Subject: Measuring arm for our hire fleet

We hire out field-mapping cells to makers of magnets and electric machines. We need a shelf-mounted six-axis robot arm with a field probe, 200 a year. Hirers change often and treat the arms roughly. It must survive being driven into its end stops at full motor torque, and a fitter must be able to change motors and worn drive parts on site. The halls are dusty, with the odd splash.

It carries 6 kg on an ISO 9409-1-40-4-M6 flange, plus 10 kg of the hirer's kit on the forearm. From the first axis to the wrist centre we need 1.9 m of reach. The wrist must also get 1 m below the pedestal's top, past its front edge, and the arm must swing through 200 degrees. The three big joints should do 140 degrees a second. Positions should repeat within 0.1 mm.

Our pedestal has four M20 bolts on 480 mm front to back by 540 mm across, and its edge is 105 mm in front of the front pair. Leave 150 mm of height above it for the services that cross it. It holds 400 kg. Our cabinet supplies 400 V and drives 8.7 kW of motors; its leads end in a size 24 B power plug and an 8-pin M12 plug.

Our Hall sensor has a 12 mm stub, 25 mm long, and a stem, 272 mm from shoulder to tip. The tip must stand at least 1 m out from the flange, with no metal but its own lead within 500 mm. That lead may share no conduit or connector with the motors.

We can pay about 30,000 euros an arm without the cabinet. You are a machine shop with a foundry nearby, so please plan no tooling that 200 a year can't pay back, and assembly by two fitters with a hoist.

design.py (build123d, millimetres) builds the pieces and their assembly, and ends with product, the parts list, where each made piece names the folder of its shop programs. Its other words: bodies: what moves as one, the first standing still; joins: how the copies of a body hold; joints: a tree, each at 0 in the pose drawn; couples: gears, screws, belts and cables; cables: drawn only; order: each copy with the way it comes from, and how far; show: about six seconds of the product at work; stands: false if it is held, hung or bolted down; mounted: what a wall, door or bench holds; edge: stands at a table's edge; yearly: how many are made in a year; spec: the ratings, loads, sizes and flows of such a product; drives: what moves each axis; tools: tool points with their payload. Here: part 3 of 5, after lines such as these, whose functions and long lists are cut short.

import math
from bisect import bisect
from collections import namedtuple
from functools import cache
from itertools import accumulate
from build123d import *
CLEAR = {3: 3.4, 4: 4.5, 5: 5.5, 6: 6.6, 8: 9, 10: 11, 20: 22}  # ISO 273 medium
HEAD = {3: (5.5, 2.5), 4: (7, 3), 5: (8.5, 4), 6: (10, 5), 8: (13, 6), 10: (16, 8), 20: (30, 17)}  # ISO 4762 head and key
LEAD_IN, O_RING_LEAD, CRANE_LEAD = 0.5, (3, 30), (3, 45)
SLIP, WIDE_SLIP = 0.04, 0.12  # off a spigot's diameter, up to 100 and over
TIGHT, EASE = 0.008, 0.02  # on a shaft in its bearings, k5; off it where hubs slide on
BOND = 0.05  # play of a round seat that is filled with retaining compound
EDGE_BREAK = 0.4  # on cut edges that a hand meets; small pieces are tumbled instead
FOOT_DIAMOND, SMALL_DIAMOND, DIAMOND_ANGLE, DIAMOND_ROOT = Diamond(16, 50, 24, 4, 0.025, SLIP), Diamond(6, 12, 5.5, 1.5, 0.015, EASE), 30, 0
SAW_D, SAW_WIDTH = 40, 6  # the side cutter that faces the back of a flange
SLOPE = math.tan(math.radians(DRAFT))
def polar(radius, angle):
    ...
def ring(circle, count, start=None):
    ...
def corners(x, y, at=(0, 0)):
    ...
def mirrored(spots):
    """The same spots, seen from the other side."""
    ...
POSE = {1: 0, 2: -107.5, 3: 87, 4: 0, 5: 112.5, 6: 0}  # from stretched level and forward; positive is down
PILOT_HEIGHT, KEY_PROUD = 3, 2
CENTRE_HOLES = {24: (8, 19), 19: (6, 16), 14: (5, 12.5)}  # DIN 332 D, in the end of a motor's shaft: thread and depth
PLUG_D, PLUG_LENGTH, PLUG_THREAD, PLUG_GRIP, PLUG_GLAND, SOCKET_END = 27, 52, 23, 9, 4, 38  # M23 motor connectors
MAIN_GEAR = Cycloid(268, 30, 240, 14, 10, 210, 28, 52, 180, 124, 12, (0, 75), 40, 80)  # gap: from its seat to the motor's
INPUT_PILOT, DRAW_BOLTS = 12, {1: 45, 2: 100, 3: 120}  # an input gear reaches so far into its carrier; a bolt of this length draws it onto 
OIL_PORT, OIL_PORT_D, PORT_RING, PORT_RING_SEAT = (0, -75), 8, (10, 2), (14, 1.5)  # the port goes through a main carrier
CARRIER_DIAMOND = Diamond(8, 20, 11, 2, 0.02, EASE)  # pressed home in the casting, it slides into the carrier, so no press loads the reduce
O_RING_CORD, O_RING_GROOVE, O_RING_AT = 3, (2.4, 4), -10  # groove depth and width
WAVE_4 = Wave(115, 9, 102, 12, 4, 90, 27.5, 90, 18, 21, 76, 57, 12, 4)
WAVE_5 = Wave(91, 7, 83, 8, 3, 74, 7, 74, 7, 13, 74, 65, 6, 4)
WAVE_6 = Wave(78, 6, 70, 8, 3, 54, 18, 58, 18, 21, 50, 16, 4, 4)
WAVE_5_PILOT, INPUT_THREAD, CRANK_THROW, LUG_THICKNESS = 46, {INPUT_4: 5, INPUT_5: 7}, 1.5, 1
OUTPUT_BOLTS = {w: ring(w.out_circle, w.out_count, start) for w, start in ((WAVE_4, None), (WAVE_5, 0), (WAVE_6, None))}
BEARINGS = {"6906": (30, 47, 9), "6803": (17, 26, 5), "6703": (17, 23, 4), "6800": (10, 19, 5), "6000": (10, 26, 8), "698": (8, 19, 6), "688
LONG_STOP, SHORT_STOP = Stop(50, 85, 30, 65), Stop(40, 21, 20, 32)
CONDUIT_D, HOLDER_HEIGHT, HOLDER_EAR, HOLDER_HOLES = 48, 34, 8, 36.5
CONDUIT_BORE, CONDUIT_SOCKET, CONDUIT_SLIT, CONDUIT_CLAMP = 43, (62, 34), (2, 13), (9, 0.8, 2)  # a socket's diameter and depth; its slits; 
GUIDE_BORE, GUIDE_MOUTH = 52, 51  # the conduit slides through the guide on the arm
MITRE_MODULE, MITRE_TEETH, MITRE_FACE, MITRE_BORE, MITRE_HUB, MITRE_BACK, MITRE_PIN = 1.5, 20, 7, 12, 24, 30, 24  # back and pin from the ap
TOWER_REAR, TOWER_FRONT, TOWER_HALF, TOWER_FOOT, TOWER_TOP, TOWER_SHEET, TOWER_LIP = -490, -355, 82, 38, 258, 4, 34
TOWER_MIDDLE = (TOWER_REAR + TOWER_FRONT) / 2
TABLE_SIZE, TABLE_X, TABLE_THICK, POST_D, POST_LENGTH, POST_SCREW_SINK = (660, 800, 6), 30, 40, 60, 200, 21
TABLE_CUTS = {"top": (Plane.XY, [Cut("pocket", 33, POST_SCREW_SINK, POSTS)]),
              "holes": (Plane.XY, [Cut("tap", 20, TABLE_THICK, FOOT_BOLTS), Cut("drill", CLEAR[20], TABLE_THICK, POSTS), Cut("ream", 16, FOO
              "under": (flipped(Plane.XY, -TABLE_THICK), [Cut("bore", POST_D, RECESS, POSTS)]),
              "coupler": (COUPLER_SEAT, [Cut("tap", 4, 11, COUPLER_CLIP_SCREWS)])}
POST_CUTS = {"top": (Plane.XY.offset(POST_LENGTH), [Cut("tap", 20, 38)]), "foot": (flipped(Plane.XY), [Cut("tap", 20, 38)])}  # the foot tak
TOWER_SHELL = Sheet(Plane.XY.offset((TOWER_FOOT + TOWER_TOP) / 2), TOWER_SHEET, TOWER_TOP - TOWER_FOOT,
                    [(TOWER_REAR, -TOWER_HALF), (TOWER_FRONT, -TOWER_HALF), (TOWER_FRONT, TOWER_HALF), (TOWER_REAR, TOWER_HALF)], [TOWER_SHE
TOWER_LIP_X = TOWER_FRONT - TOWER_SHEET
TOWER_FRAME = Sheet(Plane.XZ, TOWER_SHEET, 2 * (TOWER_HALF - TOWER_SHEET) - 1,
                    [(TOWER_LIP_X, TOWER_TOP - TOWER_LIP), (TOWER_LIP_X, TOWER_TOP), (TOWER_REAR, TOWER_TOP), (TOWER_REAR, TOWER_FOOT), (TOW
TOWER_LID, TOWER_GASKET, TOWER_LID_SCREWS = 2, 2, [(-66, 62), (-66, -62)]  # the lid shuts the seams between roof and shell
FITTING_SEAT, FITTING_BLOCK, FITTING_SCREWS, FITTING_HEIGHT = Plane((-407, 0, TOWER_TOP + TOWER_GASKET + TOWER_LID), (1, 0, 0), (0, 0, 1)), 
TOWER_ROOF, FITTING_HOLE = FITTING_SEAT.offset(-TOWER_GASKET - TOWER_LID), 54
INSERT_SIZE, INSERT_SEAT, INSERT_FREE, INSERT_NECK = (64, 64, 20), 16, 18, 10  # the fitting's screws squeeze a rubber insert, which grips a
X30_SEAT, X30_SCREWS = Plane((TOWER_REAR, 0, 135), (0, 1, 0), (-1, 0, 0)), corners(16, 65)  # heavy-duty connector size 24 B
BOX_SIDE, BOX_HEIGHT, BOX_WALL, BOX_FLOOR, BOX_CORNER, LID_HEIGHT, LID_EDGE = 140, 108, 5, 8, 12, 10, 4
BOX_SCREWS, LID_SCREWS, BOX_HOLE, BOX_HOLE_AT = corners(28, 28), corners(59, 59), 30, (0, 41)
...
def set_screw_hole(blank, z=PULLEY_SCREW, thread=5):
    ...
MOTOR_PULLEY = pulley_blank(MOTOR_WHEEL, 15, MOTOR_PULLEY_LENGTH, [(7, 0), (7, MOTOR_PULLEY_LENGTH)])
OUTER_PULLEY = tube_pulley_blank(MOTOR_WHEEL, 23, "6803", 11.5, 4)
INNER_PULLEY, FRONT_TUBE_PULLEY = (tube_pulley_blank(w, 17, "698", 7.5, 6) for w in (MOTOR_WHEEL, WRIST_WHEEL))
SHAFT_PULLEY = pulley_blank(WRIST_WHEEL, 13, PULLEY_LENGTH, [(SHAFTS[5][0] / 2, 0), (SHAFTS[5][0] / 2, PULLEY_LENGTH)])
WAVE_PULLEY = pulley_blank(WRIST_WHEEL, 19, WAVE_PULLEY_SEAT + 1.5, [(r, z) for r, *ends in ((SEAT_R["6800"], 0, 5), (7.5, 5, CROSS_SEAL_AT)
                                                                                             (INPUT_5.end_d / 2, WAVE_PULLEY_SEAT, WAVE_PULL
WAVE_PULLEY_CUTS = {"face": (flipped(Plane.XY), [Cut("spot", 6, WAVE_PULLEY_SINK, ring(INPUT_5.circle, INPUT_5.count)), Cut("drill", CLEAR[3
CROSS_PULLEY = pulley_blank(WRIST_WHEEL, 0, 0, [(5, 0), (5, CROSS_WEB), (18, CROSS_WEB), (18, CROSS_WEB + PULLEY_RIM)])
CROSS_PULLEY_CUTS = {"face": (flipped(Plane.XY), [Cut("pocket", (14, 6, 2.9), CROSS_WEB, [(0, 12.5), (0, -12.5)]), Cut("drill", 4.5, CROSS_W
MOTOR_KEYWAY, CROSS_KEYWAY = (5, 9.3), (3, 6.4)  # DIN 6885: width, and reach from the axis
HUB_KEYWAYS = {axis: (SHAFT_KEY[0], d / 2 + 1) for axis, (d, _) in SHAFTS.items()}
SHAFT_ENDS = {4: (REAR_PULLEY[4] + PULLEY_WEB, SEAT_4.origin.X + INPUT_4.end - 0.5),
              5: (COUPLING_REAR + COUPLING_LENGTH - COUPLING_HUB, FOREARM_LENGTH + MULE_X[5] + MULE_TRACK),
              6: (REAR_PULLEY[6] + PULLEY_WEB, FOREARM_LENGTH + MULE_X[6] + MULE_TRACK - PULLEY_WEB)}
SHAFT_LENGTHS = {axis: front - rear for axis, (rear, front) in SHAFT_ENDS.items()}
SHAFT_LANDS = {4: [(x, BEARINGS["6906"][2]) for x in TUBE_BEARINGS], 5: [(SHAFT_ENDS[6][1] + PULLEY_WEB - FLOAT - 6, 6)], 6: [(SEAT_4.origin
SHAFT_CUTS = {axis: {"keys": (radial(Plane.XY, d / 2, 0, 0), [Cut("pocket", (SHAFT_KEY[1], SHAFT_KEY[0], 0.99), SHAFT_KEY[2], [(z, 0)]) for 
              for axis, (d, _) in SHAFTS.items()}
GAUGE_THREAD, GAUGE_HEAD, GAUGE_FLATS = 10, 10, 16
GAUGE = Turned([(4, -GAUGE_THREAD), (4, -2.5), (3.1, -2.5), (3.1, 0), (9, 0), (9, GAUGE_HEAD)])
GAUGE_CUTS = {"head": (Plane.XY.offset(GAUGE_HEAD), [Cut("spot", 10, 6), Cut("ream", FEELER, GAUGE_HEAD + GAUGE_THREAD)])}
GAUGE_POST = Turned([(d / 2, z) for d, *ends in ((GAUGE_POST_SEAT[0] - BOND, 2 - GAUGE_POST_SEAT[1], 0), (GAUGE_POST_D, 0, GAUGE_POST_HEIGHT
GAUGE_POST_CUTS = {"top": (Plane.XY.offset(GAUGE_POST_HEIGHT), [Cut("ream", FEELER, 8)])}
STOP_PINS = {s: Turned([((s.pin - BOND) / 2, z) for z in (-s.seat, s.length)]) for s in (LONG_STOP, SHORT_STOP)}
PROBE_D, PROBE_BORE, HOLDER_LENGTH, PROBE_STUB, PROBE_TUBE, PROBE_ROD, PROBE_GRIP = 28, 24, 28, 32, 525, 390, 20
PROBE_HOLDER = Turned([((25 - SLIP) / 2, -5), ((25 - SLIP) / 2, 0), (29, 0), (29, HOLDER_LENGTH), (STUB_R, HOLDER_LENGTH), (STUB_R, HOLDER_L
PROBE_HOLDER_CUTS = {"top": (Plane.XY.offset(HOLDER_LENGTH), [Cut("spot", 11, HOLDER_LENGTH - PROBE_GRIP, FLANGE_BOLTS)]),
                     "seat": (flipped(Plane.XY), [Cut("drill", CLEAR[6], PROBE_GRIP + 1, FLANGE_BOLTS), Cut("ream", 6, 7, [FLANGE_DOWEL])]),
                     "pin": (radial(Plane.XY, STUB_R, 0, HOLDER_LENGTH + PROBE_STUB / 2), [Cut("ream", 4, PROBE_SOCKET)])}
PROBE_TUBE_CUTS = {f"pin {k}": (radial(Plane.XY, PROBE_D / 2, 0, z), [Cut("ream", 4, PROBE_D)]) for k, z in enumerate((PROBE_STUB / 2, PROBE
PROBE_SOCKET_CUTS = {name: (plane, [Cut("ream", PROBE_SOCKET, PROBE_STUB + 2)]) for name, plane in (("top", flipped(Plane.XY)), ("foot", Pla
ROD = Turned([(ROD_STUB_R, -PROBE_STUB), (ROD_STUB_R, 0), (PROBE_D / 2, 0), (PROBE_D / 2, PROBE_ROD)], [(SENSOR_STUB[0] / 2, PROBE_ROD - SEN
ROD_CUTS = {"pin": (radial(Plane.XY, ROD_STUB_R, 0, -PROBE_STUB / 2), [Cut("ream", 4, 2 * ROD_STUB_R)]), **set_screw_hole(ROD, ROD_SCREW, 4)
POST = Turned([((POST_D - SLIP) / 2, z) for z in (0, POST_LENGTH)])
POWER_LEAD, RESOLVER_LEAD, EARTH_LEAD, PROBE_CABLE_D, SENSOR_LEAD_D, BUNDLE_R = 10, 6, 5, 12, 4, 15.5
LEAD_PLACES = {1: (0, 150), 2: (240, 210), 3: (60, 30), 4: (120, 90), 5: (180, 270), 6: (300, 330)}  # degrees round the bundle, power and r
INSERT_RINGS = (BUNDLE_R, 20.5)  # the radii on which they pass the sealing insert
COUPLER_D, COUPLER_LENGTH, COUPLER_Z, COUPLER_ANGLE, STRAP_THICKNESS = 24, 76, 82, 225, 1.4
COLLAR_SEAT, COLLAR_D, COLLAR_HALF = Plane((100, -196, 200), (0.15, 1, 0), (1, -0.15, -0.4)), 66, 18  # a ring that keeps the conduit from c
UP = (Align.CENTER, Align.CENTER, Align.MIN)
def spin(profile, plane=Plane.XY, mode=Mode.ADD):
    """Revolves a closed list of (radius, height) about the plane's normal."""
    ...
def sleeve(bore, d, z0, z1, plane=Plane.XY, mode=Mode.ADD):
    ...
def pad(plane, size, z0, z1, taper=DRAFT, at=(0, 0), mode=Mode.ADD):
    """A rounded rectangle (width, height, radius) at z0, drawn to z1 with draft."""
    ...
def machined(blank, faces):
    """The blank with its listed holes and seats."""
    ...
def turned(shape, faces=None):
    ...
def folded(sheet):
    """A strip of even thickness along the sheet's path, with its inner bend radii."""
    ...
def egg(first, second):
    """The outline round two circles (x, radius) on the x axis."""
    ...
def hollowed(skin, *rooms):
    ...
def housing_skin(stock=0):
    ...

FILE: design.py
def housing_room():
    bore, mouth = WAVE_4.body / 2 - 3, HOUSING_MOUTH / 2 - 3
    with BuildPart() as room:
        spin([(0, -40), (bore, -40), (bore, SEAT_4_Z + 3), (mouth, SEAT_4_Z + 3), (mouth, HOUSING_LENGTH + 40), (0, HOUSING_LENGTH + 40)])
    return room.part


def make_wrist_housing():
    return machined(hollowed(housing_skin(), housing_room()), HOUSING_CUTS)


def wrist_outline(inset=0):
    """The wrist seen along axis 5: a round end, a waist and a square tail."""
    r, tail = BODY_END_R - inset, (BODY_TAIL[0] + inset, BODY_TAIL[1] - inset)
    start, waist = polar(r, 98), (BODY_WAIST[0], BODY_WAIST[1] - inset)
    with BuildSketch(mode=Mode.PRIVATE) as outline:
        with BuildLine():
            ThreePointArc((start[0], -start[1]), (r, 0), start)
            ThreePointArc(start, waist, tail)
            Line(tail, (tail[0], -tail[1]))
            ThreePointArc((tail[0], -tail[1]), (waist[0], -waist[1]), (start[0], -start[1]))
        make_face()
        fillet(outline.vertices().group_by(Axis.X)[0], 8 - inset)
    return outline.sketch


def wrist_block(stock=0):
    """The wrist body before the swivel's room is taken out of it."""
    pilot = (ADAPTER_PILOT - SLIP) / 2 + stock
    rear, seat = BODY_REAR - stock, BODY_REAR + BODY_FLANGE
    with BuildPart() as block:
        loft([Plane.XZ.offset(z) * wrist_outline((abs(z) - BODY_RIM) * 0.018) for z in (-55, 0, BODY_RIM + stock)], ruled=True)
        with BuildPart(mode=Mode.SUBTRACT):  # the far side is round
            spin([(BODY_NECK_R - 1, -175), (47, -118), (41, -100), (30, BODY_FRONT - 1), (30, 60), (99, 60), (99, -175)], Plane.YZ)
            split(bisect_by=Plane.XZ, keep=Keep.BOTTOM)
        spin([(0, rear - BODY_PILOT), (pilot - LEAD_IN, rear - BODY_PILOT), (pilot, rear - BODY_PILOT + LEAD_IN), (pilot, rear), (NECK_R, rear), (NECK_R, seat + stock), (BODY_NECK_R + 1, seat + stock),
              (BODY_NECK_R + 1, seat + SAW_WIDTH), (BODY_NECK_R, BODY_TAIL[0] - 2), (42, BODY_TAIL[0] + 14), (0, BODY_TAIL[0] + 14)], Plane.YZ)
    return block.part


def wrist_scoop(stock=0):
    """Where the swivel housing turns."""
    with BuildPart() as scoop:
        with BuildSketch() as plan:
            Polygon((BODY_FRONT + 2, 70), (BODY_FRONT, 10), (BODY_FRONT, -BODY_INNER - 0.5), (70, -BODY_INNER - 0.5), (70, 70), align=None)
            fillet(plan.vertices().sort_by_distance((BODY_FRONT, -BODY_INNER))[0], 30)
        extrude(amount=70, both=True)
        for way in (1, -1):  # the nose cap stays clear while the buffer gives
            sleeve(0, WAVE_6.d + 6, 60, 104, Plane.YZ.rotated((0, way * (SWING + 3.5), 0)))
        sleeve(0, WAVE_5.out_d + 4, BODY_INNER - stock, BODY_RIM, Plane.XZ, Mode.SUBTRACT)  # the reducer's seat
    return scoop.part


def wrist_room():
    with BuildPart() as room:
        with BuildSketch(Plane.XZ.offset(BODY_FLOOR + 1.5)):  # for the belts
            Circle(ROOM_END_R - 2)
            with Locations((ROOM_REAR / 2, 0)):
                RectangleRounded(-ROOM_REAR, 2 * ROOM_HALF, 6)
        extrude(amount=30)
        with BuildSketch():  # for the idlers
            Polygon((ROOM_REAR + 6, 0), (ROOM_REAR + 6, -50), (-86, -50), (-90, -30), (-102, -16), (-102, 0), align=None)
        extrude(amount=ROOM_HALF, both=True)
        spin([(0, BODY_REAR - 35), (BODY_BORE / 2, BODY_REAR - 35), (BODY_BORE / 2, BODY_REAR + 10), (40, BODY_REAR + 16), (40, BODY_TAIL[0] - 4), (ROOM_HALF - 0.5, ROOM_REAR),
              (ROOM_HALF - 0.5, -107), (26, -102), (0, -102)], Plane.YZ)
    return room.part


def make_wrist_body():
    return machined(hollowed(wrist_block(), wrist_scoop(), wrist_room()), BODY_CUTS)


def swivel_skin(stock=0):
    near, end = SEAT_5.origin.length, SEAT_6.origin.X
    with BuildPart() as skin:
        spin([(0, near + stock), (SWIVEL_R - 0.5, near + stock), (SWIVEL_R, 0), (SWIVEL_R - 1, 8 - SWIVEL_FAR), (SWIVEL_R - 3, 3 - SWIVEL_FAR), (SWIVEL_R - 7, -SWIVEL_FAR),
              (SWIVEL_R - 8, -SWIVEL_FAR - stock), (0, -SWIVEL_FAR - stock)], Plane.XZ)
        spin([(0, 10), (22, 10), *SWIVEL_NECK, (WAVE_6.d / 2, end - 10), (WAVE_6.d / 2, end + stock), (0, end + stock)], Plane.YZ)
    return skin.part


def swivel_room():
    with BuildPart() as room:
        spin([(0, 55), (SWIVEL_ROOM_R + 3, 55), (SWIVEL_ROOM_R + 3, -22), (SWIVEL_ROOM_R - 3, -29), (17, -30), (17, -70), (0, -70)], Plane.XZ)
        spin([(0, 0), (SWIVEL_THROAT_R, 0), (SWIVEL_THROAT_R, 50), (24, 57), (24, 110), (0, 110)], Plane.YZ)
    return room.part


def make_swivel_housing():
    return machined(hollowed(swivel_skin(), swivel_room()), SWIVEL_CUTS)


def box_skin(stock=0):
    side = BOX_SIDE + 2 * stock * SLOPE
    with BuildPart() as box:
        pad(Plane.XY, (side, side, BOX_CORNER), BOX_HEIGHT + stock, -stock)
    return box.part


def box_room(stock=0):
    side = BOX_SIDE + 2 * stock * SLOPE - 2 * BOX_WALL
    with BuildPart() as room:
        pad(Plane.XY, (side, side, BOX_CORNER - BOX_WALL), BOX_HEIGHT + stock, BOX_FLOOR)
        fillet(room.edges().group_by(Axis.Z)[0], 2.5)
        for x, y in LID_SCREWS:  # corner posts for the lid's screws
            pad(Plane.XY, (30, 30, 9), BOX_FLOOR, BOX_HEIGHT + stock, at=(x + math.copysign(6.5, x), y + math.copysign(6.5, y)), mode=Mode.SUBTRACT)
    return room.part


def make_resolver_box():
    return machined(hollowed(box_skin(), box_room()), BOX_CUTS)


# ================================================================ milled, turned and sheet pieces
def make_table():
    with BuildPart() as table:
        pad(Plane.XY, TABLE_SIZE, -TABLE_THICK, 0, 0, (TABLE_X, 0))
        chamfer(table.edges().filter_by(Plane.XY), EDGE_BREAK)
    return machined(table.part, TABLE_CUTS)


def make_table_post():
    return turned(POST, POST_CUTS)


def make_connector_box_shell():
    return machined(folded(TOWER_SHELL), TOWER_SHELL_CUTS)


def make_connector_box_frame():
    with BuildPart() as frame:
        add(folded(TOWER_FRAME))
        with Locations((TOWER_LIP_X, TOWER_HALF, 0), (TOWER_LIP_X, -TOWER_HALF, 0)):  # the lips clear the shell's bends
            Box(4 * TOWER_SHEET + 4, 4 * TOWER_SHEET + 2, 3 * TOWER_TOP, mode=Mode.SUBTRACT)
    return machined(frame.part, TOWER_FRAME_CUTS)


def tower_top(thickness):
    with BuildPart() as top:
        pad(Plane.XY, (TOWER_FRONT - TOWER_REAR, 2 * TOWER_HALF, 2 * TOWER_SHEET), 0, thickness, 0, (TOWER_MIDDLE - TOWER_ROOF.origin.X, 0))
        Hole(FITTING_HOLE / 2)
        with Locations(*FITTING_SCREWS, *TOWER_LID_SCREWS):
            Hole(CLEAR[4] / 2)
    return top.part


def make_connector_box_lid():
    return tower_top(TOWER_LID)


def make_connector_box_gasket():
    return tower_top(TOWER_GASKET)


def make_resolver_box_lid():
    with BuildPart() as lid:
        pad(Plane.XY, (BOX_SIDE, BOX_SIDE, BOX_CORNER), 0, LID_HEIGHT, 0)
        fillet(lid.edges().group_by(Axis.Z)[-1], LID_EDGE)
    return machined(lid.part, LID_CUTS)


def make_lid_gasket():
    with BuildPart() as gasket:
        with BuildSketch():
            RectangleRounded(BOX_SIDE, BOX_SIDE, BOX_CORNER)
            for angle in (0, 90):
                RectangleRounded(BOX_SIDE - 2 * BOX_WALL, 2 * LID_SCREWS[0][0] - 12, 3, angle, mode=Mode.SUBTRACT)
            with Locations(*LID_SCREWS):
                Circle(CLEAR[5] / 2, mode=Mode.SUBTRACT)
        extrude(amount=GASKET)
    return gasket.part


def make_resolver_board():
    with BuildPart() as board:
        with Locations(BOARD_AT):
            Box(*BOARD_SIZE, BOARD_THICKNESS, align=UP)
        with Locations(*BOARD_HOLES):
            Hole(1.6)
    return board.part


def make_conduit_arch():
    with BuildPart() as arch:
        add(folded(ARCH))
        with Locations((0, ARCH.width / 2, ELBOW_HOLDER_Z + 26), (0, -ARCH.width / 2, ELBOW_HOLDER_Z + 26)):  # narrower above the holder
            Box(400, ARCH.width - ARCH_NARROW, 200, align=UP, mode=Mode.SUBTRACT)
    return machined(arch.part, ARCH_CUTS)

def make_conduit_bracket():
    with BuildPart() as bracket:
        add(folded(ARM_BRACKET))
        with BuildSketch(Plane.XZ), Locations((2 * ARM_BRACKET_X - ARM_BRACKET_ENDS[1], ARM_BRACKET_WEB)):  # it passes over motor 3
            RectangleRounded(ARM_BRACKET.width, 200, 15, align=Align.MAX)
        extrude(amount=-ARM_BRACKET_OUT[1], mode=Mode.SUBTRACT)
        with BuildSketch(), Locations((ARM_HOLDER.origin.X + 44, ARM_BRACKET_OUT[0])):  # its shelf is wide only under the clip
            RectangleRounded(ARM_BRACKET.width, 100, 15, align=Align.MIN)
        extrude(amount=ARM_BRACKET_TOP, mode=Mode.SUBTRACT)
    return machined(bracket.part, ARM_BRACKET_CUTS)


def make_column_hatch():
    with BuildPart() as hatch:
        pad(Plane.XY, (HATCH_SIDE, HATCH_SIDE, 12), 0, HATCH_SHEET, 0)
    return machined(hatch.part, HATCH_CUTS)


def make_stop_post():
    first, last = (math.degrees(math.atan2(y, x)) for x, y in STOP_POST_BOLTS[::5])
    with BuildPart() as post:
        with BuildSketch():
            SlotArc(Edge.make_circle(STOP_FOOT[0], start_angle=first, end_angle=last), STOP_FOOT[1])
        extrude(amount=STOP_FOOT_THICK, dir=(0, 0, 1))
        with Locations(polar(STOP_2_R, STOP_2_ANGLE)):
            Cylinder((SHORT_STOP.pin - BOND) / 2, STOP_FOOT_THICK + SHORT_STOP.length, align=UP)
        chamfer(post.edges().group_by(Axis.Z)[-1], LEAD_IN)
    return machined(post.part, STOP_POST_CUTS)


def make_long_stop_pin():
    return turned(STOP_PINS[LONG_STOP])


def make_short_stop_pin():
    return turned(STOP_PINS[SHORT_STOP])


def diamond_profile(p, stock=0):
    seat, head = (p.d + p.tight) / 2 + stock, (p.d - p.play) / 2 + stock
    return Turned([(seat, 0), (seat, p.seat - LEAD_IN), (head, p.seat), (head, p.length)])


def diamond_flats(p):
    """The rhombus that leaves a land on each side of a pin's head, toward +y and -y."""
    slope = math.tan(math.radians(DIAMOND_ANGLE))
    tip = (math.sqrt(p.d ** 2 - p.land ** 2) + p.land / slope) / 2
    return [(tip * slope, 0), (0, tip), (-tip * slope, 0), (0, -tip)]


def diamond_pin(p):
    root = p.seat - DIAMOND_ROOT
    with BuildPart() as pin:
        with BuildSketch():
            Circle(p.d)
        extrude(amount=root)
        with BuildSketch(Plane.XY.offset(root)):
            Polygon(*diamond_flats(p), align=None)
        extrude(amount=p.length)
        fillet(pin.edges().filter_by(GeomType.LINE).filter_by(Plane.XY).group_by(Axis.Z)[0], DIAMOND_ROOT)
        add(turned(diamond_profile(p)), mode=Mode.INTERSECT)
    return pin.part


def make_foot_diamond_pin():
    return diamond_pin(FOOT_DIAMOND)


def make_carrier_diamond_pin():
    return diamond_pin(CARRIER_DIAMOND)


def make_small_diamond_pin():
    return diamond_pin(SMALL_DIAMOND)


def make_motor_plate():
    with BuildPart() as plate:
        pad(Plane.XY, BELT_BOX, 0, PLATE_STEPS[5][1], 0)
        for y, top in (PLATE_STEPS[4], PLATE_STEPS[6]):
            with Locations((0, math.copysign((PLATE_MIDDLE + BELT_BOX[1]) / 2, y), top)):
                Box(2 * BELT_BOX[0], BELT_BOX[1], 50, align=UP, mode=Mode.SUBTRACT)
    return machined(plate.part, PLATE_CUTS)


def make_motor_slide():
    with BuildPart() as slide:
        pad(Plane.XY, SLIDE, 0, SLIDE_THICK, 0)
    return machined(slide.part, SLIDE_CUTS)


def make_belt_box_cover():
    with BuildPart() as cover:
        pad(Plane.XY, WINDOW_COVER, 0, HATCH_SHEET, 0)
        with Locations(*WINDOW_SCREWS):
            Hole(CLEAR[4] / 2)
    return cover.part


def make_wrist_buffer():
    half = [*BUFFER_5_FACE, (BODY_FRONT, BUFFER_5_FACE[-1][1])]
    with BuildPart() as wedge:
        with BuildSketch():
            Polygon(*half, *mirrored(half)[::-1], align=None)
        extrude(amount=BUFFER_5_THICK)
    return wedge.part


def make_wrist_cover():
    with BuildPart() as cover:
        extrude(wrist_outline(), COVER_HEIGHT, (0, 0, 1))
        fillet(cover.edges().group_by(Axis.Z)[-1], COVER_EDGE)
        pad(Plane.XY, COVER_PANEL, COVER_HEIGHT, COVER_HEIGHT + COVER_PANEL_PROUD, 0, (COVER_PANEL_X, 0))
    return machined(cover.part, COVER_CUTS)


def make_cover_gasket():
    with BuildPart() as gasket:
        with BuildSketch():
            add(wrist_outline())
            Circle(ROOM_END_R, mode=Mode.SUBTRACT)
            with Locations((ROOM_REAR / 2, 0)):
                RectangleRounded(-ROOM_REAR, 2 * ROOM_HALF, 6, mode=Mode.SUBTRACT)
            with Locations(*COVER_SCREWS):
                Circle(CLEAR[4] / 2, mode=Mode.SUBTRACT)
        extrude(amount=GASKET)
    return gasket.part


def make_wrist_adapter():
    return turned(ADAPTER, ADAPTER_CUTS)


def slot_keyway(width, reach):
    Box(reach, width, 100, align=(Align.MIN, Align.CENTER, Align.CENTER), mode=Mode.SUBTRACT)


def make_input_hub():
    with BuildPart() as hub:
        add(turned(INPUT_HUB, HUB_CUTS))
        slot_keyway(*HUB_KEYWAYS[4])
    return hub.part


def make_swivel_cap():
    return turned(SWIVEL_CAP, CAP_CUTS)


def make_nose_cap():
    return turned(NOSE_CAP, NOSE_CAP_CUTS)


def make_tool_flange():
    return turned(TOOL_FLANGE, FLANGE_CUTS)


def make_cross_shaft():
    return turned(CROSS_SHAFT, CROSS_CUTS)


def make_idler():
    return pulley(IDLER_WHEEL, IDLER)


def make_idler_rim():
    return tube(2 * IDLER_RIM_R, IDLER_RIM_BORE, PULLEY_RIM)


def make_idler_axle():
    with BuildPart() as axle:
        add(turned(IDLER_AXLE, AXLE_CUTS))
        with Locations((AXLE_THROW, 0)):
            Cylinder((AXLE_HEAD - 2 * SLIP) / 2, 100, mode=Mode.INTERSECT)
    return axle.part


def make_guide_disc():
    return tube(2 * PULLEY_RIM_R, 10.3, GUIDE_DISC)


def make_idler_spacer():
    return turned(IDLER_SPACER)


def make_idler_foot_spacer():
    return turned(FOOT_SPACER)


def make_gauge_cartridge():
    with BuildPart() as gauge:
        add(turned(GAUGE, GAUGE_CUTS))
        Box(GAUGE_FLATS, 40, 40, mode=Mode.INTERSECT)
    return gauge.part


def make_gauge_post():
    return turned(GAUGE_POST, GAUGE_POST_CUTS)


def groove_side(w):
    """One side of a groove on the x axis: both ends of its flank, and where its tip radius meets the wheel's outside."""
    root_r, depth, tip_r = w.belt.groove
    centre, along, square = Vector(w.r - depth + root_r, 0), Vector(polar(1, GROOVE_FLARE)), Vector(polar(1, GROOVE_FLARE + 90))
    aside = centre.dot(square) + root_r + tip_r
    tip_centre = square * aside + along * math.sqrt((w.r - tip_r) ** 2 - aside ** 2)
    return [tuple(p)[:2] for p in (centre + square * root_r, tip_centre - square * tip_r, tip_centre.normalized() * w.r)]


def pulley(w, blank, faces=None, keyway=None):
    """A toothed pulley with one rim. Each groove has a round root, flared flanks and rounded tips."""
    _, depth, tip_r = w.belt.groove
    foot, top, tip = groove_side(w)
    with BuildSketch(mode=Mode.PRIVATE) as groove:
        with BuildLine():
            Line(foot, top)
            RadiusArc(top, tip, -tip_r)
            Polyline(tip, (w.r + 1, tip[1]), (w.r + 1, 0))
            mirror(about=Plane.XZ)
            ThreePointArc(foot, (w.r - depth, 0), *mirrored([foot]))
        make_face()
    with BuildPart() as wheel:
        add(turned(blank, faces))
        with BuildSketch(), PolarLocations(0, w.teeth):
            add(groove.sketch)
        extrude(amount=w.face, dir=(0, 0, 1), mode=Mode.SUBTRACT)
        if keyway:
            slot_keyway(*keyway)
    return wheel.part


def make_motor_pulley():
    return pulley(MOTOR_WHEEL, MOTOR_PULLEY, set_screw_hole(MOTOR_PULLEY, MOTOR_PULLEY_SCREW), MOTOR_KEYWAY)


def make_outer_tube_pulley():
    return pulley(MOTOR_WHEEL, OUTER_PULLEY, set_screw_hole(OUTER_PULLEY), HUB_KEYWAYS[4])


def make_inner_tube_pulley():
    return pulley(MOTOR_WHEEL, INNER_PULLEY, set_screw_hole(INNER_PULLEY), HUB_KEYWAYS[6])


def make_front_tube_pulley():
    return pulley(WRIST_WHEEL, FRONT_TUBE_PULLEY, set_screw_hole(FRONT_TUBE_PULLEY), HUB_KEYWAYS[6])


def make_shaft_pulley():
    return pulley(WRIST_WHEEL, SHAFT_PULLEY, set_screw_hole(SHAFT_PULLEY), HUB_KEYWAYS[5])


def make_reducer_pulley():
    return pulley(WRIST_WHEEL, WAVE_PULLEY, WAVE_PULLEY_CUTS)


def make_cross_shaft_pulley():
    return pulley(WRIST_WHEEL, CROSS_PULLEY, CROSS_PULLEY_CUTS, CROSS_KEYWAY)


def tube(d, bore, length):
    with BuildPart() as piece:
        sleeve(bore, d, 0, length)
    return piece.part


def shaft_profile(axis):
    """Hubs and bonded bearings slide along it, and only the seats of pressed bearings are tight."""
    (d, bore), rear, length = SHAFTS[axis], SHAFT_ENDS[axis][0], SHAFT_LENGTHS[axis]
    loose, tight = (d - EASE) / 2, (d + TIGHT) / 2
    lands = [(r, x - rear + z) for x, width in SHAFT_LANDS[axis] for r, z in ((loose, -1), (tight, 0), (tight, width), (loose, width + 1))]
    return Turned([(loose, 0), *lands, (loose, length)], [(bore / 2, z) for z in (0, length) if bore])


def make_outer_drive_tube():
    return turned(shaft_profile(4), SHAFT_CUTS[4])


def make_inner_drive_tube():
    return turned(shaft_profile(6), SHAFT_CUTS[6])


def make_drive_shaft():
    return turned(shaft_profile(5), SHAFT_CUTS[5])


def make_probe_holder():
    return turned(PROBE_HOLDER, PROBE_HOLDER_CUTS)


def make_probe_tube():
    return machined(tube(PROBE_D, PROBE_BORE, PROBE_TUBE), PROBE_SOCKET_CUTS | PROBE_TUBE_CUTS)


def make_probe_rod():
    return turned(ROD, ROD_CUTS)


# ================================================================ bought units
# Servomotors: the flange's face on z = 0, the shaft up, the sockets toward -y.
def motor_inside(m):
    """Diameters of the bore, the rotor and the journals, and the heights at which front wall, stator, brake and rear wall end."""
    return 0.84 * m.side, 0.5 * m.side, m.shaft + 6, [-m.flange - 8, -0.66 * m.body, -m.body + 16, -m.body]


def socket_places(m):
    return [(x * max(m.side / 5, 15.5), -m.side / 2 - PLUG_D / 2 - m.side / 14, SOCKET_END - m.body) for x in (1, -1)]


def motor_housing(m):
    bore, _, journal, (front, _, brake, rear) = motor_inside(m)
    notch = m.side / 2 - m.circle / 2 * math.sqrt(0.5) + HEAD[m.screw][0] / 2 + 1
    with BuildPart() as housing:
        with BuildSketch() as outline:
            Rectangle(m.side, m.side)
            with Locations(*corners(m.side / 2, m.side / 2)):
                RectangleRounded(2 * notch, 2 * notch, HEAD[m.screw][0] / 2, mode=Mode.SUBTRACT)
            chamfer(outline.vertices().filter_by(lambda v: max(abs(v.X), abs(v.Y)) > m.side / 2 - 0.1), notch / 3)
        extrude(amount=-m.body)
        pad(Plane.XY, (m.side, m.side, m.screw), 0, -m.flange, 0)
        with BuildSketch(Plane.XY.offset(rear)):  # the resolver's cap
            RectangleRounded(0.92 * m.side, 0.92 * m.side, 0.36 * m.side)
        with BuildSketch(Plane.XY.offset(rear - m.cap)):
            RectangleRounded(m.side / 4 + 42, m.side / 4 + 42, 20)
        loft()
        sleeve(0, m.pilot - SLIP, 0, PILOT_HEIGHT)
        for x, y, z in socket_places(m):  # angled sockets for power and resolver
            with Locations((x, y, z - 16)):
                Box(PLUG_D - 3, -y - m.side / 2 + 2, 26, align=(Align.CENTER, Align.MIN, Align.CENTER))
            spin([(0, z - 32), (8, z - 32), (PLUG_D / 2, z - 27), (PLUG_D / 2, z), (PLUG_THREAD / 2, z), (PLUG_THREAD / 2, z + PLUG_GRIP), (0, z + PLUG_GRIP)], Plane.XY.shift_origin((x, y, 0)))
        with Locations(*ring(m.circle, 4)):
            Hole(m.screw / 2 + 0.75, m.flange)
        r = journal / 2
        spin([(0, 5), (r + 0.5, 5), (r + 0.5, front + 12), (2 * r, front + 12), (2 * r, front), (bore / 2, front), (bore / 2, brake), (2 * r, brake), (2 * r, brake - 12),
              (r + 0.5, brake - 12), (r + 0.5, rear), (26, rear), (26, rear - m.cap + 3), (0, rear - m.cap + 3)], mode=Mode.SUBTRACT)
    return housing.part


def motor_stator(m):
    bore, rotor, _, (front, end, _, _) = motor_inside(m)
    a, b, head = rotor / 2 + 0.7, bore / 2, m.side / 10
    with BuildPart() as stator:  # the stack and its winding heads
        spin([(a + 3, front - 2), (b - 3, front - 2), (b - 3, front - head), (b, front - head), (b, end + head), (b - 3, end + head), (b - 3, end + 2), (a + 3, end + 2),
              (a + 3, end + head), (a, end + head), (a, front - head), (a + 3, front - head)])
    return stator.part


def motor_rotor(m):
    _, rotor, journal, (front, end, _, rear) = motor_inside(m)
    with BuildPart() as shaft:
        spin([(0, rear - 19), (8, rear - 19), (8, rear - 1), (journal / 2, rear - 1), (journal / 2, 0), (m.shaft / 2, 0), (m.shaft / 2, m.reach - 1), (m.shaft / 2 - 1, m.reach), (0, m.reach)])
        sleeve(0, rotor, end + m.side / 10, front - m.side / 10)
        with BuildSketch(Plane.YZ):  # DIN 6885 key
            with Locations((0, m.reach / 2 + 2)):
                SlotOverall(m.reach - 8, m.key, rotation=90)
        extrude(amount=m.shaft / 2 + KEY_PROUD)
        thread, depth = CENTRE_HOLES[m.shaft]
        with Locations((0, 0, m.reach)):
            Hole(thread / 2, depth)
    return shaft.part


def motor_bearing(m):
    journal = motor_inside(m)[2]
    return tube(2 * journal, journal + 0.06, 12)


def motor_brake(m):
    bore, _, journal, (_, top, foot, _) = motor_inside(m)
    a, b = journal / 2 + 0.5, bore / 2
    with BuildPart() as brake:  # magnet, lining and pressure plate
        spin([(a + 3, foot), (b, foot), (b, top - 14), (b - 8, top - 14), (b - 8, top - 9), (b - 2, top - 9), (b - 2, top - 4), (a, top - 4), (a, top - 14), (a + 3, top - 14)])
    return brake.part


def make_resolver():
    with BuildPart() as resolver:
        spin([(8.3, -2), (20, -2), (20, 0), (26, 0), (26, -16), (20, -16), (20, -19), (8.3, -19)])
    return resolver.part


def motor_plug(lead):
    """Power and resolver plugs have different inserts and keys, so neither enters the other's socket. Inserts"""
    with BuildPart() as plug:
        spin([(PLUG_THREAD / 2, 0), (PLUG_D / 2, 0), (PLUG_D / 2, 18), (12, 19), (12, 38), (13, 39), (13, PLUG_LENGTH - 4), (lead / 2 + PLUG_GLAND, PLUG_LENGTH),
              (0, PLUG_LENGTH), (0, PLUG_GRIP + 1), (PLUG_THREAD / 2, PLUG_GRIP + 1)])
    return plug.part


def make_motor_plug():
    return motor_plug(POWER_LEAD)


def make_resolver_plug():
    return motor_plug(RESOLVER_LEAD)


def cycloid_inside(g):
    """Radii of the pin ring, the carrier's plates and the cranks' circle, and the heights between which the discs lie."""
    return g.body / 2 - 8, g.body / 2 - 24, g.body / 4, 17 - g.rear, g.out - 28


@cache
def cycloid_case(g):
    pins, _, _, low, high = cycloid_inside(g)
    r, front, (deep, wide) = (g.body - WIDE_SLIP) / 2, g.out - 8, O_RING_GROOVE
    with BuildPart() as case:
        spin([(pins, -g.rear), (r - 1, -g.rear), (r, 1 - g.rear), (r, O_RING_AT - wide / 2), (r - deep, O_RING_AT - wide / 2), (r - deep, O_RING_AT + wide / 2), (r, O_RING_AT + wide / 2), (r, 0),
              (g.d / 2, 0), (g.d / 2, g.flange - 1), (g.d / 2 - 1, g.flange), (r, g.flange), (r, front), (g.out_d / 2 + 0.3, front), (g.out_d / 2 + 0.3, front - 2), (pins, front - 2)])
        with Locations((0, 0, low)), PolarLocations(pins, 40):
            Cylinder(3, high - low, align=UP)
        with Locations(*ring(g.circle, g.count)):
            Hole(CLEAR[g.screw] / 2)
    return case.part


def cycloid_carrier(g):
    _, plate, cranks, low, high = cycloid_inside(g)
    face = (g.out_d - WIDE_SLIP) / 2
    with BuildPart() as carrier:
        sleeve(17, 2 * plate, -g.rear, low)
        spin([(0, high), (plate, high), (plate, high + 17), (face, high + 17), (face, g.out - 0.5), (face - 0.5, g.out), (0, g.out)])
        with Locations((0, 0, low)), PolarLocations(cranks, 3, 60):
            Cylinder(g.body / 11, high - low, align=UP)
        with Locations((0, 0, -g.rear)), PolarLocations(cranks, 3):
            Cylinder(10, g.rear + high + 6, align=UP, mode=Mode.SUBTRACT)
        with Locations((0, 0, g.out)), Locations(*ring(g.out_circle, g.out_count)):
            Hole(g.screw / 2, 19)
        with Locations((*g.dowel, g.out)):
            Hole(CARRIER_DIAMOND.d / 2, CARRIER_DIAMOND.length / 2)
        if g is MAIN_GEAR:
            with Locations((*OIL_PORT, g.out)):
                Hole(OIL_PORT_D / 2, g.out - high)
    return carrier.part


def cycloid_bearing(g):
    pins, plate = cycloid_inside(g)[:2]
    return tube(2 * pins - 0.1, 2 * plate, 16.8)


def cycloid_disc(g):
    pins, _, cranks, low, high = cycloid_inside(g)
    with BuildPart() as disc:
        with BuildSketch():
            Circle(pins - 3.2 - CRANK_THROW)
            Circle(12, mode=Mode.SUBTRACT)
            with PolarLocations(cranks, 3):
                Circle(15, mode=Mode.SUBTRACT)
            with PolarLocations(cranks, 3, 60):
                Circle(g.body / 11 + CRANK_THROW + 0.5, mode=Mode.SUBTRACT)
        extrude(amount=(high - low) / 2 - 1)
    return disc.part


def cycloid_crank(g):
    _, _, cranks, low, high = cycloid_inside(g)
    with BuildPart() as crank:
        sleeve(0, 20, -g.rear - 12, high + 6)
        sleeve(0, 2 * cranks - 31, -g.rear - 12, -g.rear - 2)  # spur wheel of the first stage
        with Locations((CRANK_THROW, 0, low), (-CRANK_THROW, 0, (low + high) / 2)):
            Cylinder(15, (high - low) / 2, align=UP)
    return crank.part


def cycloid_input(g, m):
    """Pilot, pinion and a sleeve with a lead-in for the seal. It is keyed to the motor's shaft, and the floor of its bore bears on the shaft's end."""
    end, r, top, shoulder, floor = 4 - g.gap, g.sleeve / 2, INPUT_PILOT - g.rear, -g.rear - 13, m.reach - g.gap
    bolt = CENTRE_HOLES[m.shaft][0] / 2 + 0.2
    with BuildPart() as gear:
        spin([(bolt, top), (8, top), (8.45, top - 1), (8.45, -g.rear - 1.5), (14.9, -g.rear - 1.5), (14.9, shoulder), (r - 1, shoulder), (r, shoulder - 2), (r, end + 3), (r - 1, end),
              (m.shaft / 2, end), (m.shaft / 2, floor), (bolt, floor)])
        with Locations((0, 0, end)):
            Box(m.shaft / 2 + KEY_PROUD + 0.3, m.key, m.reach - 4, align=(Align.MIN, Align.CENTER, Align.MIN), mode=Mode.SUBTRACT)
    return gear.part


# Strain wave units with their own crossed roller bearings: the flange seats on z = 0, the output looks up.
def wave_housing(w, shaft):
    inner = min(w.out_d, w.front_d - 10) / 2 + 0.1
    with BuildPart() as housing:
        sleeve(shaft + 0.2, w.body - SLIP, -w.rear, 0)
        sleeve(shaft + 0.2, w.d, 0, w.flange)
        sleeve(shaft + 0.2, w.front_d - SLIP, 0, w.front)
        sleeve(0, 2 * inner, 1, w.out, mode=Mode.SUBTRACT)
        with Locations(*ring(w.circle, w.count)):
            Hole(CLEAR[w.screw] / 2)
    return housing.part


def wave_thread(w):
    return min(9, w.out - w.flange - 0.5)


def wave_output(w, shaft):
    with BuildPart() as output:
        sleeve(shaft, min(w.out_d, w.front_d - 10) - SLIP, 1.1, w.out)
        sleeve(shaft, w.out_d - SLIP, w.front + 0.5, w.out)
        with Locations((0, 0, w.out)), Locations(*OUTPUT_BOLTS[w]):
            Hole(w.out_screw / 2, wave_thread(w))
        if w is WAVE_5:
            sleeve(39, WAVE_5_PILOT - SLIP, w.out, w.out + 3)
        if w is WAVE_6:
            with Locations((0, 0, w.out)), Locations(*OUTPUT_DOWELS):
                Hole(3, 7.5)
    return output.part


def wave_hollow_input(w, h):
    way = math.copysign(1, h.end)
    with BuildPart() as shaft:
        sleeve(h.bore, h.shaft, h.end, w.out + 1 if way < 0 else -w.rear)
        sleeve(h.bore, h.end_d, h.end, h.end - way * 5.8)
        with Locations((0, 0, h.end)), Locations(*ring(h.circle, h.count)):
            Cylinder(1.5, 2 * INPUT_THREAD[h], mode=Mode.SUBTRACT)
    return shaft.part


def make_hand_reducer_input():
    with BuildPart() as shaft:
        sleeve(0, MITRE_BORE, 11 - SEAT_6.origin.X, 0.9)
        with Locations(Plane.YZ.shift_origin((0, 0, MITRE_PIN - SEAT_6.origin.X))):
            Cylinder(1.5, 30, mode=Mode.SUBTRACT)
    return shaft.part

def make_coupling():
    """Two keyed hubs and the metal bellows between them."""
    folds = [(15 if k % 2 else 12.5, COUPLING_HUB + k * (COUPLING_LENGTH - 2 * COUPLING_HUB) / 10) for k in range(11)]
    with BuildPart() as coupling:
        spin([*folds, *((r - 0.5, z) for r, z in folds[::-1])])
        for (bore, z), (width, reach) in zip(COUPLING_ENDS, (MOTOR_KEYWAY, HUB_KEYWAYS[5])):
            sleeve(bore, COUPLING_D, z - COUPLING_HUB / 2, z + COUPLING_HUB / 2)
            sleeve(0, 5, 0, COUPLING_D, Plane.XZ.shift_origin((0, 0, z)), Mode.SUBTRACT)
            with Locations((reach / 2, 0, z)):
                Box(reach, width, COUPLING_HUB, mode=Mode.SUBTRACT)
    return coupling.part


def make_mitre_gear():
    """Straight bevel teeth; the cone's apex is the origin and the hub points up."""
    pitch_r, s = MITRE_MODULE * MITRE_TEETH / 2, math.sqrt(0.5)
    cone = pitch_r / s
    toe, base = 1 - MITRE_FACE / cone, cone * math.cos(math.radians(20))
    root, tip = -1.25 * MITRE_MODULE, MITRE_MODULE

    def flank(h, side):
        involute = [math.tan(a) - a for a in (math.acos(base / cone), math.acos(min(base / (cone + h), 1)))]
        half = (math.pi * MITRE_MODULE / 4 - 0.05) / cone + involute[0] - involute[1]
        rise = (cone + h) * math.cos(half) - cone
        return Vector(pitch_r + rise * s, side * (cone + h) * math.sin(half), pitch_r - rise * s)

    heights = (root - 0.3, -0.8, 0, 0.8, tip)
    heel = [flank(h, 1) for h in heights] + [flank(h, -1) for h in heights[::-1]]
    tooth = Solid.make_loft([Wire.make_polygon([p * k for p in heel]) for k in (toe, 1)], ruled=True)
    r, z = pitch_r + root * s, pitch_r - root * s
    with BuildPart() as gear:
        spin([(MITRE_BORE / 2, z * (toe - 0.02)), (r * (toe - 0.02), z * (toe - 0.02)), (r * 1.02, z * 1.02), (MITRE_HUB / 2, z + 2.5), (MITRE_HUB / 2, MITRE_BACK), (MITRE_BORE / 2, MITRE_BACK)])
        with PolarLocations(0, MITRE_TEETH):
            add(tooth)
        with Locations(Plane.YZ.shift_origin((0, 0, MITRE_PIN))):
            Cylinder(1.5, 30, mode=Mode.SUBTRACT)
    return gear.part


def tooth_circle(w):
    """The diameter on which the centres of a belt's round teeth lie."""
    radius, height = w.belt.tooth
    return 2 * (w.r - height + radius)


def belt_wrap(w, plane, phase=0):
    """Half a turn of belt round the plane's -x side, with the teeth that are in mesh."""
    with BuildSketch(plane, mode=Mode.PRIVATE) as wrap:
        Circle(w.r + w.belt.land + w.belt.back)
        Circle(w.r, mode=Mode.SUBTRACT)
        split(bisect_by=Plane.YZ, keep=Keep.BOTTOM)
        with Locations(*[p for p in ring(tooth_circle(w), w.teeth, phase) if p[0] < -2]):
            Circle(w.belt.tooth[0])
    return extrude(wrap.sketch, w.belt.width / 2, both=True)


def make_motor_belt():
    with BuildPart() as belt:
        with BuildSketch():
            with Locations((MOTOR_SPACING / 2, MOTOR_WHEEL.track), (MOTOR_SPACING / 2, -MOTOR_WHEEL.track)):
                Rectangle(MOTOR_SPACING, HTD_5M.land + HTD_5M.back)
            with Locations((MOTOR_SPACING / 2, 0)), GridLocations(HTD_5M.pitch, tooth_circle(MOTOR_WHEEL), MOTOR_SPACING // HTD_5M.pitch + 1, 2):
                Circle(HTD_5M.tooth[0])
        extrude(amount=HTD_5M.width / 2, both=True)
        belt_wrap(MOTOR_WHEEL, Plane.XY)
        belt_wrap(MOTOR_WHEEL, Plane((MOTOR_SPACING, 0, 0), (-1, 0, 0), (0, 0, 1)))
    return belt.part


def corner_belt(axis):
    """It leaves a pulley on axis 4, twists its teeth toward two toothed idlers, turns the corner on them, twists back and wraps a pulley on axis 5,
    so it is never bent backwards."""
    x, y, (corner_x, corner_y), thick = MULE_X[axis], MULE_Y[axis], AXLES[axis], HTD_3M.land + HTD_3M.back
    runs = []
    for side in (1, -1):
        z = side * IDLER_Z
        first, bend, second = (Face.make_rect(HTD_3M.width, thick, Plane(*at)) for at in (((x, 0, z), (1, 0, 0), (0, -1, 0)), ((x, corner_y, z), (0, 0, 1), (0, -1, 0)), ((corner_x, y, z), (0, 0, 1), (1, 0, 0))))
        runs += [Solid.extrude_linear_with_rotation(first, (x, 0, z), (0, corner_y, 0), 90 * side), Solid.revolve(bend, 90, Axis((corner_x, corner_y, 0), (0, 0, 1))),
                 Solid.extrude_linear_with_rotation(second, (corner_x, y, z), (-corner_x, 0, 0), -90 * side)]
    with BuildPart() as belt:
        belt_wrap(WRIST_WHEEL, Plane((x, 0, 0), (0, -1, 0), (1, 0, 0)))
        belt_wrap(WRIST_WHEEL, Plane((0, y, 0), (-1, 0, 0), (0, 1, 0)), POSE[5] - CROSS_PHASE if axis == 6 else 0)
        add(runs)
    return belt.part


# Standard parts
def cap_screw(m, length):
    with BuildPart() as screw:
        r = HEAD[m][0] / 2
        spin([(0, -length), (0.42 * m, -length), (m / 2, 0.08 * m - length), (m / 2, 0), (r, 0), (r, 0.9 * m), (r - 0.1 * m, m), (0, m)])
        with BuildSketch(Plane.XY.offset(m)):
            RegularPolygon(HEAD[m][1] / 2, 6, major_radius=False)
        extrude(amount=-0.55 * m, mode=Mode.SUBTRACT)
    return screw.part


def make_nut():
    with BuildPart() as nut:
        with BuildSketch():
            RegularPolygon(4, 6, major_radius=False)
        extrude(amount=4.7)
        Hole(2.5)
    return nut.part


def set_screw(m):
    with BuildPart() as screw:
        spin([(0, -SET_SCREW), (0.38 * m, -SET_SCREW), (m / 2, 0.12 * m - SET_SCREW), (m / 2, 0), (0, 0)])
        with BuildSketch():
            RegularPolygon(m / 4, 6, major_radius=False)
        extrude(amount=-3, mode=Mode.SUBTRACT)
    return screw.part


def make_screw_plug():
    with BuildPart() as plug:
        spin([(0, -8), (4.4, -8), (5, -7.4), (5, 0), (7, 0), (7, 3), (0, 3)])
        with BuildSketch(Plane.XY.offset(3)):
            RegularPolygon(2.5, 6, major_radius=False)
        extrude(amount=-5, mode=Mode.SUBTRACT)
    return plug.part


def dowel(d, length):
    with BuildPart() as pin:
        Cylinder(d / 2, length, align=UP)
        chamfer(pin.edges().filter_by(GeomType.CIRCLE), 0.3)
    return pin.part


def parallel_key(width, length):
    with BuildPart() as key:
        with BuildSketch():
            SlotOverall(length, width)
        extrude(amount=width)
    return key.part


def race(d, bore, width):
    with BuildPart() as piece:
        sleeve(bore, d, 0, width)
        chamfer(piece.edges().filter_by(GeomType.CIRCLE), 0.3)
    return piece.part


def inner_ring(name):
    bore, d, width = BEARINGS[name]
    return race(bore + 0.32 * (d - bore), bore, width)


def outer_ring(name):
    bore, d, width = BEARINGS[name]
    return race(d, bore + 0.32 * (d - bore) + 0.1, width)


def steady_sleeve(s):
    """It is stretched over the outer ring, and its two lips keep it there."""
    (_, d, width), bore = BEARINGS[s.bearing], SHAFTS[s.tube][1]
    with BuildPart() as cup:
        sleeve(d - 2 * SLEEVE_LIP, bore + SLEEVE_SQUEEZE * (bore - d), -SLEEVE_LIP, width + SLEEVE_LIP)
        sleeve(0, d, 0, width, mode=Mode.SUBTRACT)
    return cup.part


def shaft_seal(shaft, d, width):
    a, b, t = shaft / 2, d / 2, min(2, (d - shaft) / 8)
    with BuildPart() as seal:
        spin([(a + 0.75 * t, 0), (b, 0), (b, width), (b - t, width), (b - t, t), (a + 1.5 * t, t), (a + 1.5 * t, width - 0.5), (a + 0.75 * t, width - 0.5), (a, width - 2)])
    return seal.part


def o_ring(g):
    with BuildPart() as cord:
        Torus(g.body / 2 - O_RING_GROOVE[0] / 2, O_RING_CORD / 2)
    return cord.part


def make_port_o_ring():
    with BuildPart() as cord:
        Torus(sum(PORT_RING) / 2, PORT_RING[1] / 2)
    return cord.part


def buffer(s):
    with BuildPart() as rubber:
        spin([(s.pin / 2, 0), (s.d / 2 - 2, 0), (s.d / 2, 2), (s.d / 2, s.length - 2), (s.d / 2 - 2, s.length), (s.pin / 2, s.length)])
    return rubber.part


def make_conduit_holder():
    with BuildPart() as holder:
        pad(Plane.XY, (14, 2 * HOLDER_HOLES + 14, 6), 0, HOLDER_EAR, 0)
        with BuildSketch(Plane.YZ):
            Rectangle(44, HOLDER_HEIGHT, align=(Align.CENTER, Align.MIN))
            with Locations((0, HOLDER_HEIGHT)):
                Circle(CONDUIT_D / 2 + 6)
                Circle(CONDUIT_D / 2, mode=Mode.SUBTRACT)
        extrude(amount=13, both=True)
        with Locations(*HOLDER_SCREWS):
            Hole(CLEAR[5] / 2)
    return holder.part


def make_conduit_guide():
    with BuildPart() as guide:
        add(make_conduit_holder())
        axis = Plane.YZ.shift_origin((0, 0, HOLDER_HEIGHT))
        sleeve(0, COLLAR_D, -GUIDE_MOUTH, -11, axis)
        spin([(0, -GUIDE_MOUTH), (COLLAR_D / 2 - 2, -GUIDE_MOUTH), (GUIDE_BORE / 2 + 1.5, -34), (GUIDE_BORE / 2, -16), (GUIDE_BORE / 2, 5), (GUIDE_BORE / 2 + 2, 13), (0, 13)], axis, Mode.SUBTRACT)
    return guide.part


def conduit_socket(mouth):
    """The seat of a conduit's end under the plane, with four slits in its neck."""
    sleeve(0, CONDUIT_D, -CONDUIT_SOCKET[1], 0, mouth, Mode.SUBTRACT)
    with Locations(mouth), PolarLocations(0, 2, 45, 180):
        Box(CONDUIT_SOCKET[0] + 1, CONDUIT_SLIT[0], 2 * CONDUIT_SLIT[1], mode=Mode.SUBTRACT)


def make_conduit_fitting():
    with BuildPart() as fitting:
        pad(Plane.XY, (*FITTING_BLOCK[:2], 10), 0, FITTING_BLOCK[2], 0)
        fillet(fitting.edges().group_by(Axis.Z)[-1], 3)
        sleeve(0, CONDUIT_SOCKET[0], FITTING_BLOCK[2], FITTING_HEIGHT)
        floor = FITTING_HEIGHT - CONDUIT_SOCKET[1]
        pad(Plane.XY, INSERT_SIZE, 0, INSERT_SEAT, 0, mode=Mode.SUBTRACT)
        spin([(0, 0), (CONDUIT_D / 2, 0), (CONDUIT_D / 2, floor - 12), (CONDUIT_BORE / 2, floor - 2), (CONDUIT_BORE / 2, floor), (0, floor)], mode=Mode.SUBTRACT)
        conduit_socket(Plane.XY.offset(FITTING_HEIGHT))
        with Locations(*FITTING_SCREWS):
            Hole(CLEAR[4] / 2)
    return fitting.part


def make_sealing_insert():
    with BuildPart() as insert:
        pad(Plane.XY, INSERT_SIZE, 0, INSERT_FREE, 0)
        sleeve(0, FITTING_HOLE - 1, -INSERT_NECK, 0)  # it lines the hole in the roof
        Hole(EARTH_LEAD / 2)
        for k, d in enumerate((POWER_LEAD, RESOLVER_LEAD)):
            with Locations(*[polar(INSERT_RINGS[k], 90 + angles[k]) for angles in LEAD_PLACES.values()]):
                Hole(d / 2)
    return insert.part


def make_conduit_clamp():
    (width, thick, _), r = CONDUIT_CLAMP, CONDUIT_SOCKET[0] / 2
    with BuildPart() as clamp:
        sleeve(2 * r, 2 * (r + thick), -width, 0)
        with Locations((r + thick / 2, 0, -width / 2)):  # the worm's housing and its head
            Box(8, 14, width, align=(Align.MIN, Align.CENTER, Align.CENTER))
        with BuildSketch(Plane.XZ), Locations((r + 4.5, -width / 2)):
            RegularPolygon(3.5, 6, major_radius=False, rotation=30)
        extrude(amount=13)
    return clamp.part


def swivel_spigot(play, mode):
    """The end of the bend's leg with its bead, or the room for it."""
    (foot, top), r = ELBOW_SWIVEL, CONDUIT_D / 2 + play
    sleeve(CONDUIT_BORE, 2 * r, foot + 4 - play, top, ELBOW_AXIS, mode)
    sleeve(CONDUIT_BORE, 2 * r + 6, foot + 16 - play, foot + 22 + play, ELBOW_AXIS, mode)


def make_conduit_swivel():
    with BuildPart() as swivel:
        sleeve(CONDUIT_BORE, CONDUIT_D, ELBOW_FOOT, ELBOW_SWIVEL[0], ELBOW_AXIS)
        sleeve(CONDUIT_BORE, CONDUIT_SOCKET[0], *ELBOW_SWIVEL, ELBOW_AXIS)
        swivel_spigot(0.15, Mode.SUBTRACT)
    return swivel.part


def make_conduit_elbow():
    with BuildPart() as elbow:
        with BuildLine(Plane.XZ) as way:
            FilletPolyline((ELBOW_MOUTH, ELBOW_Z), (ELBOW_X, ELBOW_Z), (ELBOW_X, ELBOW_SWIVEL[1]), radius=ELBOW_R)
        with BuildSketch(ELBOW_SEAT):
            Circle(CONDUIT_D / 2)
            Circle(CONDUIT_BORE / 2, mode=Mode.SUBTRACT)
        sweep(path=way.line)
        swivel_spigot(0, Mode.ADD)
        with BuildSketch(Plane.XZ):  # the rib
            with Locations((ARCH_X - ARCH_R, ARCH_TOP - ARCH_R)):
                Circle(ELBOW_RIB[1])
            with Locations((ELBOW_X - ELBOW_R, ELBOW_Z - ELBOW_R)):
                Circle(ELBOW_R + CONDUIT_D / 2 - 1, mode=Mode.SUBTRACT)
            with Locations((ELBOW_MOUTH + CONDUIT_SOCKET[1] + 8, ARCH_TOP - ARCH_R + 15)):
                Rectangle(2 * ARCH_R, ARCH_R, align=Align.MIN, mode=Mode.INTERSECT)
        extrude(amount=ELBOW_RIB[0] / 2, both=True)
        pad(Plane.YZ, ELBOW_FLANGE, *ELBOW_FLANGE_X, 0, (0, ARCH_TOP + ARCH.thickness - ELBOW_FLANGE[1] / 2))
        sleeve(CONDUIT_D - 1, CONDUIT_SOCKET[0], -CONDUIT_SOCKET[1] - 20, 0, ELBOW_SEAT)
        conduit_socket(ELBOW_SEAT)
    return elbow.part


def grommet(hole, bore, panel):
    with BuildPart() as rubber:
        a, b, c = bore / 2, hole / 2, hole / 2 + GROMMET_LIP
        spin([(a, -3), (c, -3), (c, 0), (b, 0), (b, panel), (c, panel), (c, panel + 3), (a, panel + 3)])
    return rubber.part


def make_power_connector():
    with BuildPart() as connector:
        pad(Plane.XY, (43, 140, 4), 0, 5, 0)
        pad(Plane.XY, (43, 120, 5), 5, 29, 0)
        pad(Plane.XY, (34, 110, 3), 0, -14, 0)
        pad(Plane.XY, (35, 112, 3), 29, 18, 0, mode=Mode.SUBTRACT)
        with Locations((0, 0, 18)), GridLocations(7, 11, 4, 9):
            Cylinder(1.25, 8, align=UP)
        with Locations(*X30_SCREWS):
            Hole(CLEAR[4] / 2)
    return connector.part


def make_data_connector():
    with BuildPart() as connector:
        spin([(0, -12), (6, -12), (6, -6), (8, -6), (8, 0), (10, 0), (10, 4), (7.5, 4), (7.5, 13), (6, 13), (6, 4), (4.2, 4), (4.2, 12), (0, 12)])
    return connector.part


def make_standoff():
    with BuildPart() as post:
        with BuildSketch():
            RegularPolygon(2.75, 6, major_radius=False)
        extrude(amount=STANDOFF)
        sleeve(0, 3, -6, 0)
        with Locations((0, 0, STANDOFF)):
            Hole(1.5, 8)
    return post.part


def make_earth_lug():
    with BuildPart() as lug:
        with BuildSketch():
            add(egg((0, 5), (11, 3)))
        extrude(amount=LUG_THICKNESS)
        sleeve(0, 6, 9, 20, Plane.YZ.shift_origin((0, 0, 3.2)))
        Hole(2.65)
    return lug.part


def strap(s):
    with BuildPart() as band:
        with BuildSketch() as loop:
            Circle(s.r)
            with Locations(polar(s.reach, s.angle)):
                Circle(s.lead / 2)
            for angle in (0, 90) * s.ribs:
                RectangleRounded(2 * EXTENSION_RIB[0], EXTENSION_RIB[1], 4, angle)
            make_hull()
            inside = loop.face()
            offset(amount=STRAP_THICKNESS)
            add(inside, mode=Mode.SUBTRACT)
        extrude(amount=s.width)
    return band.part
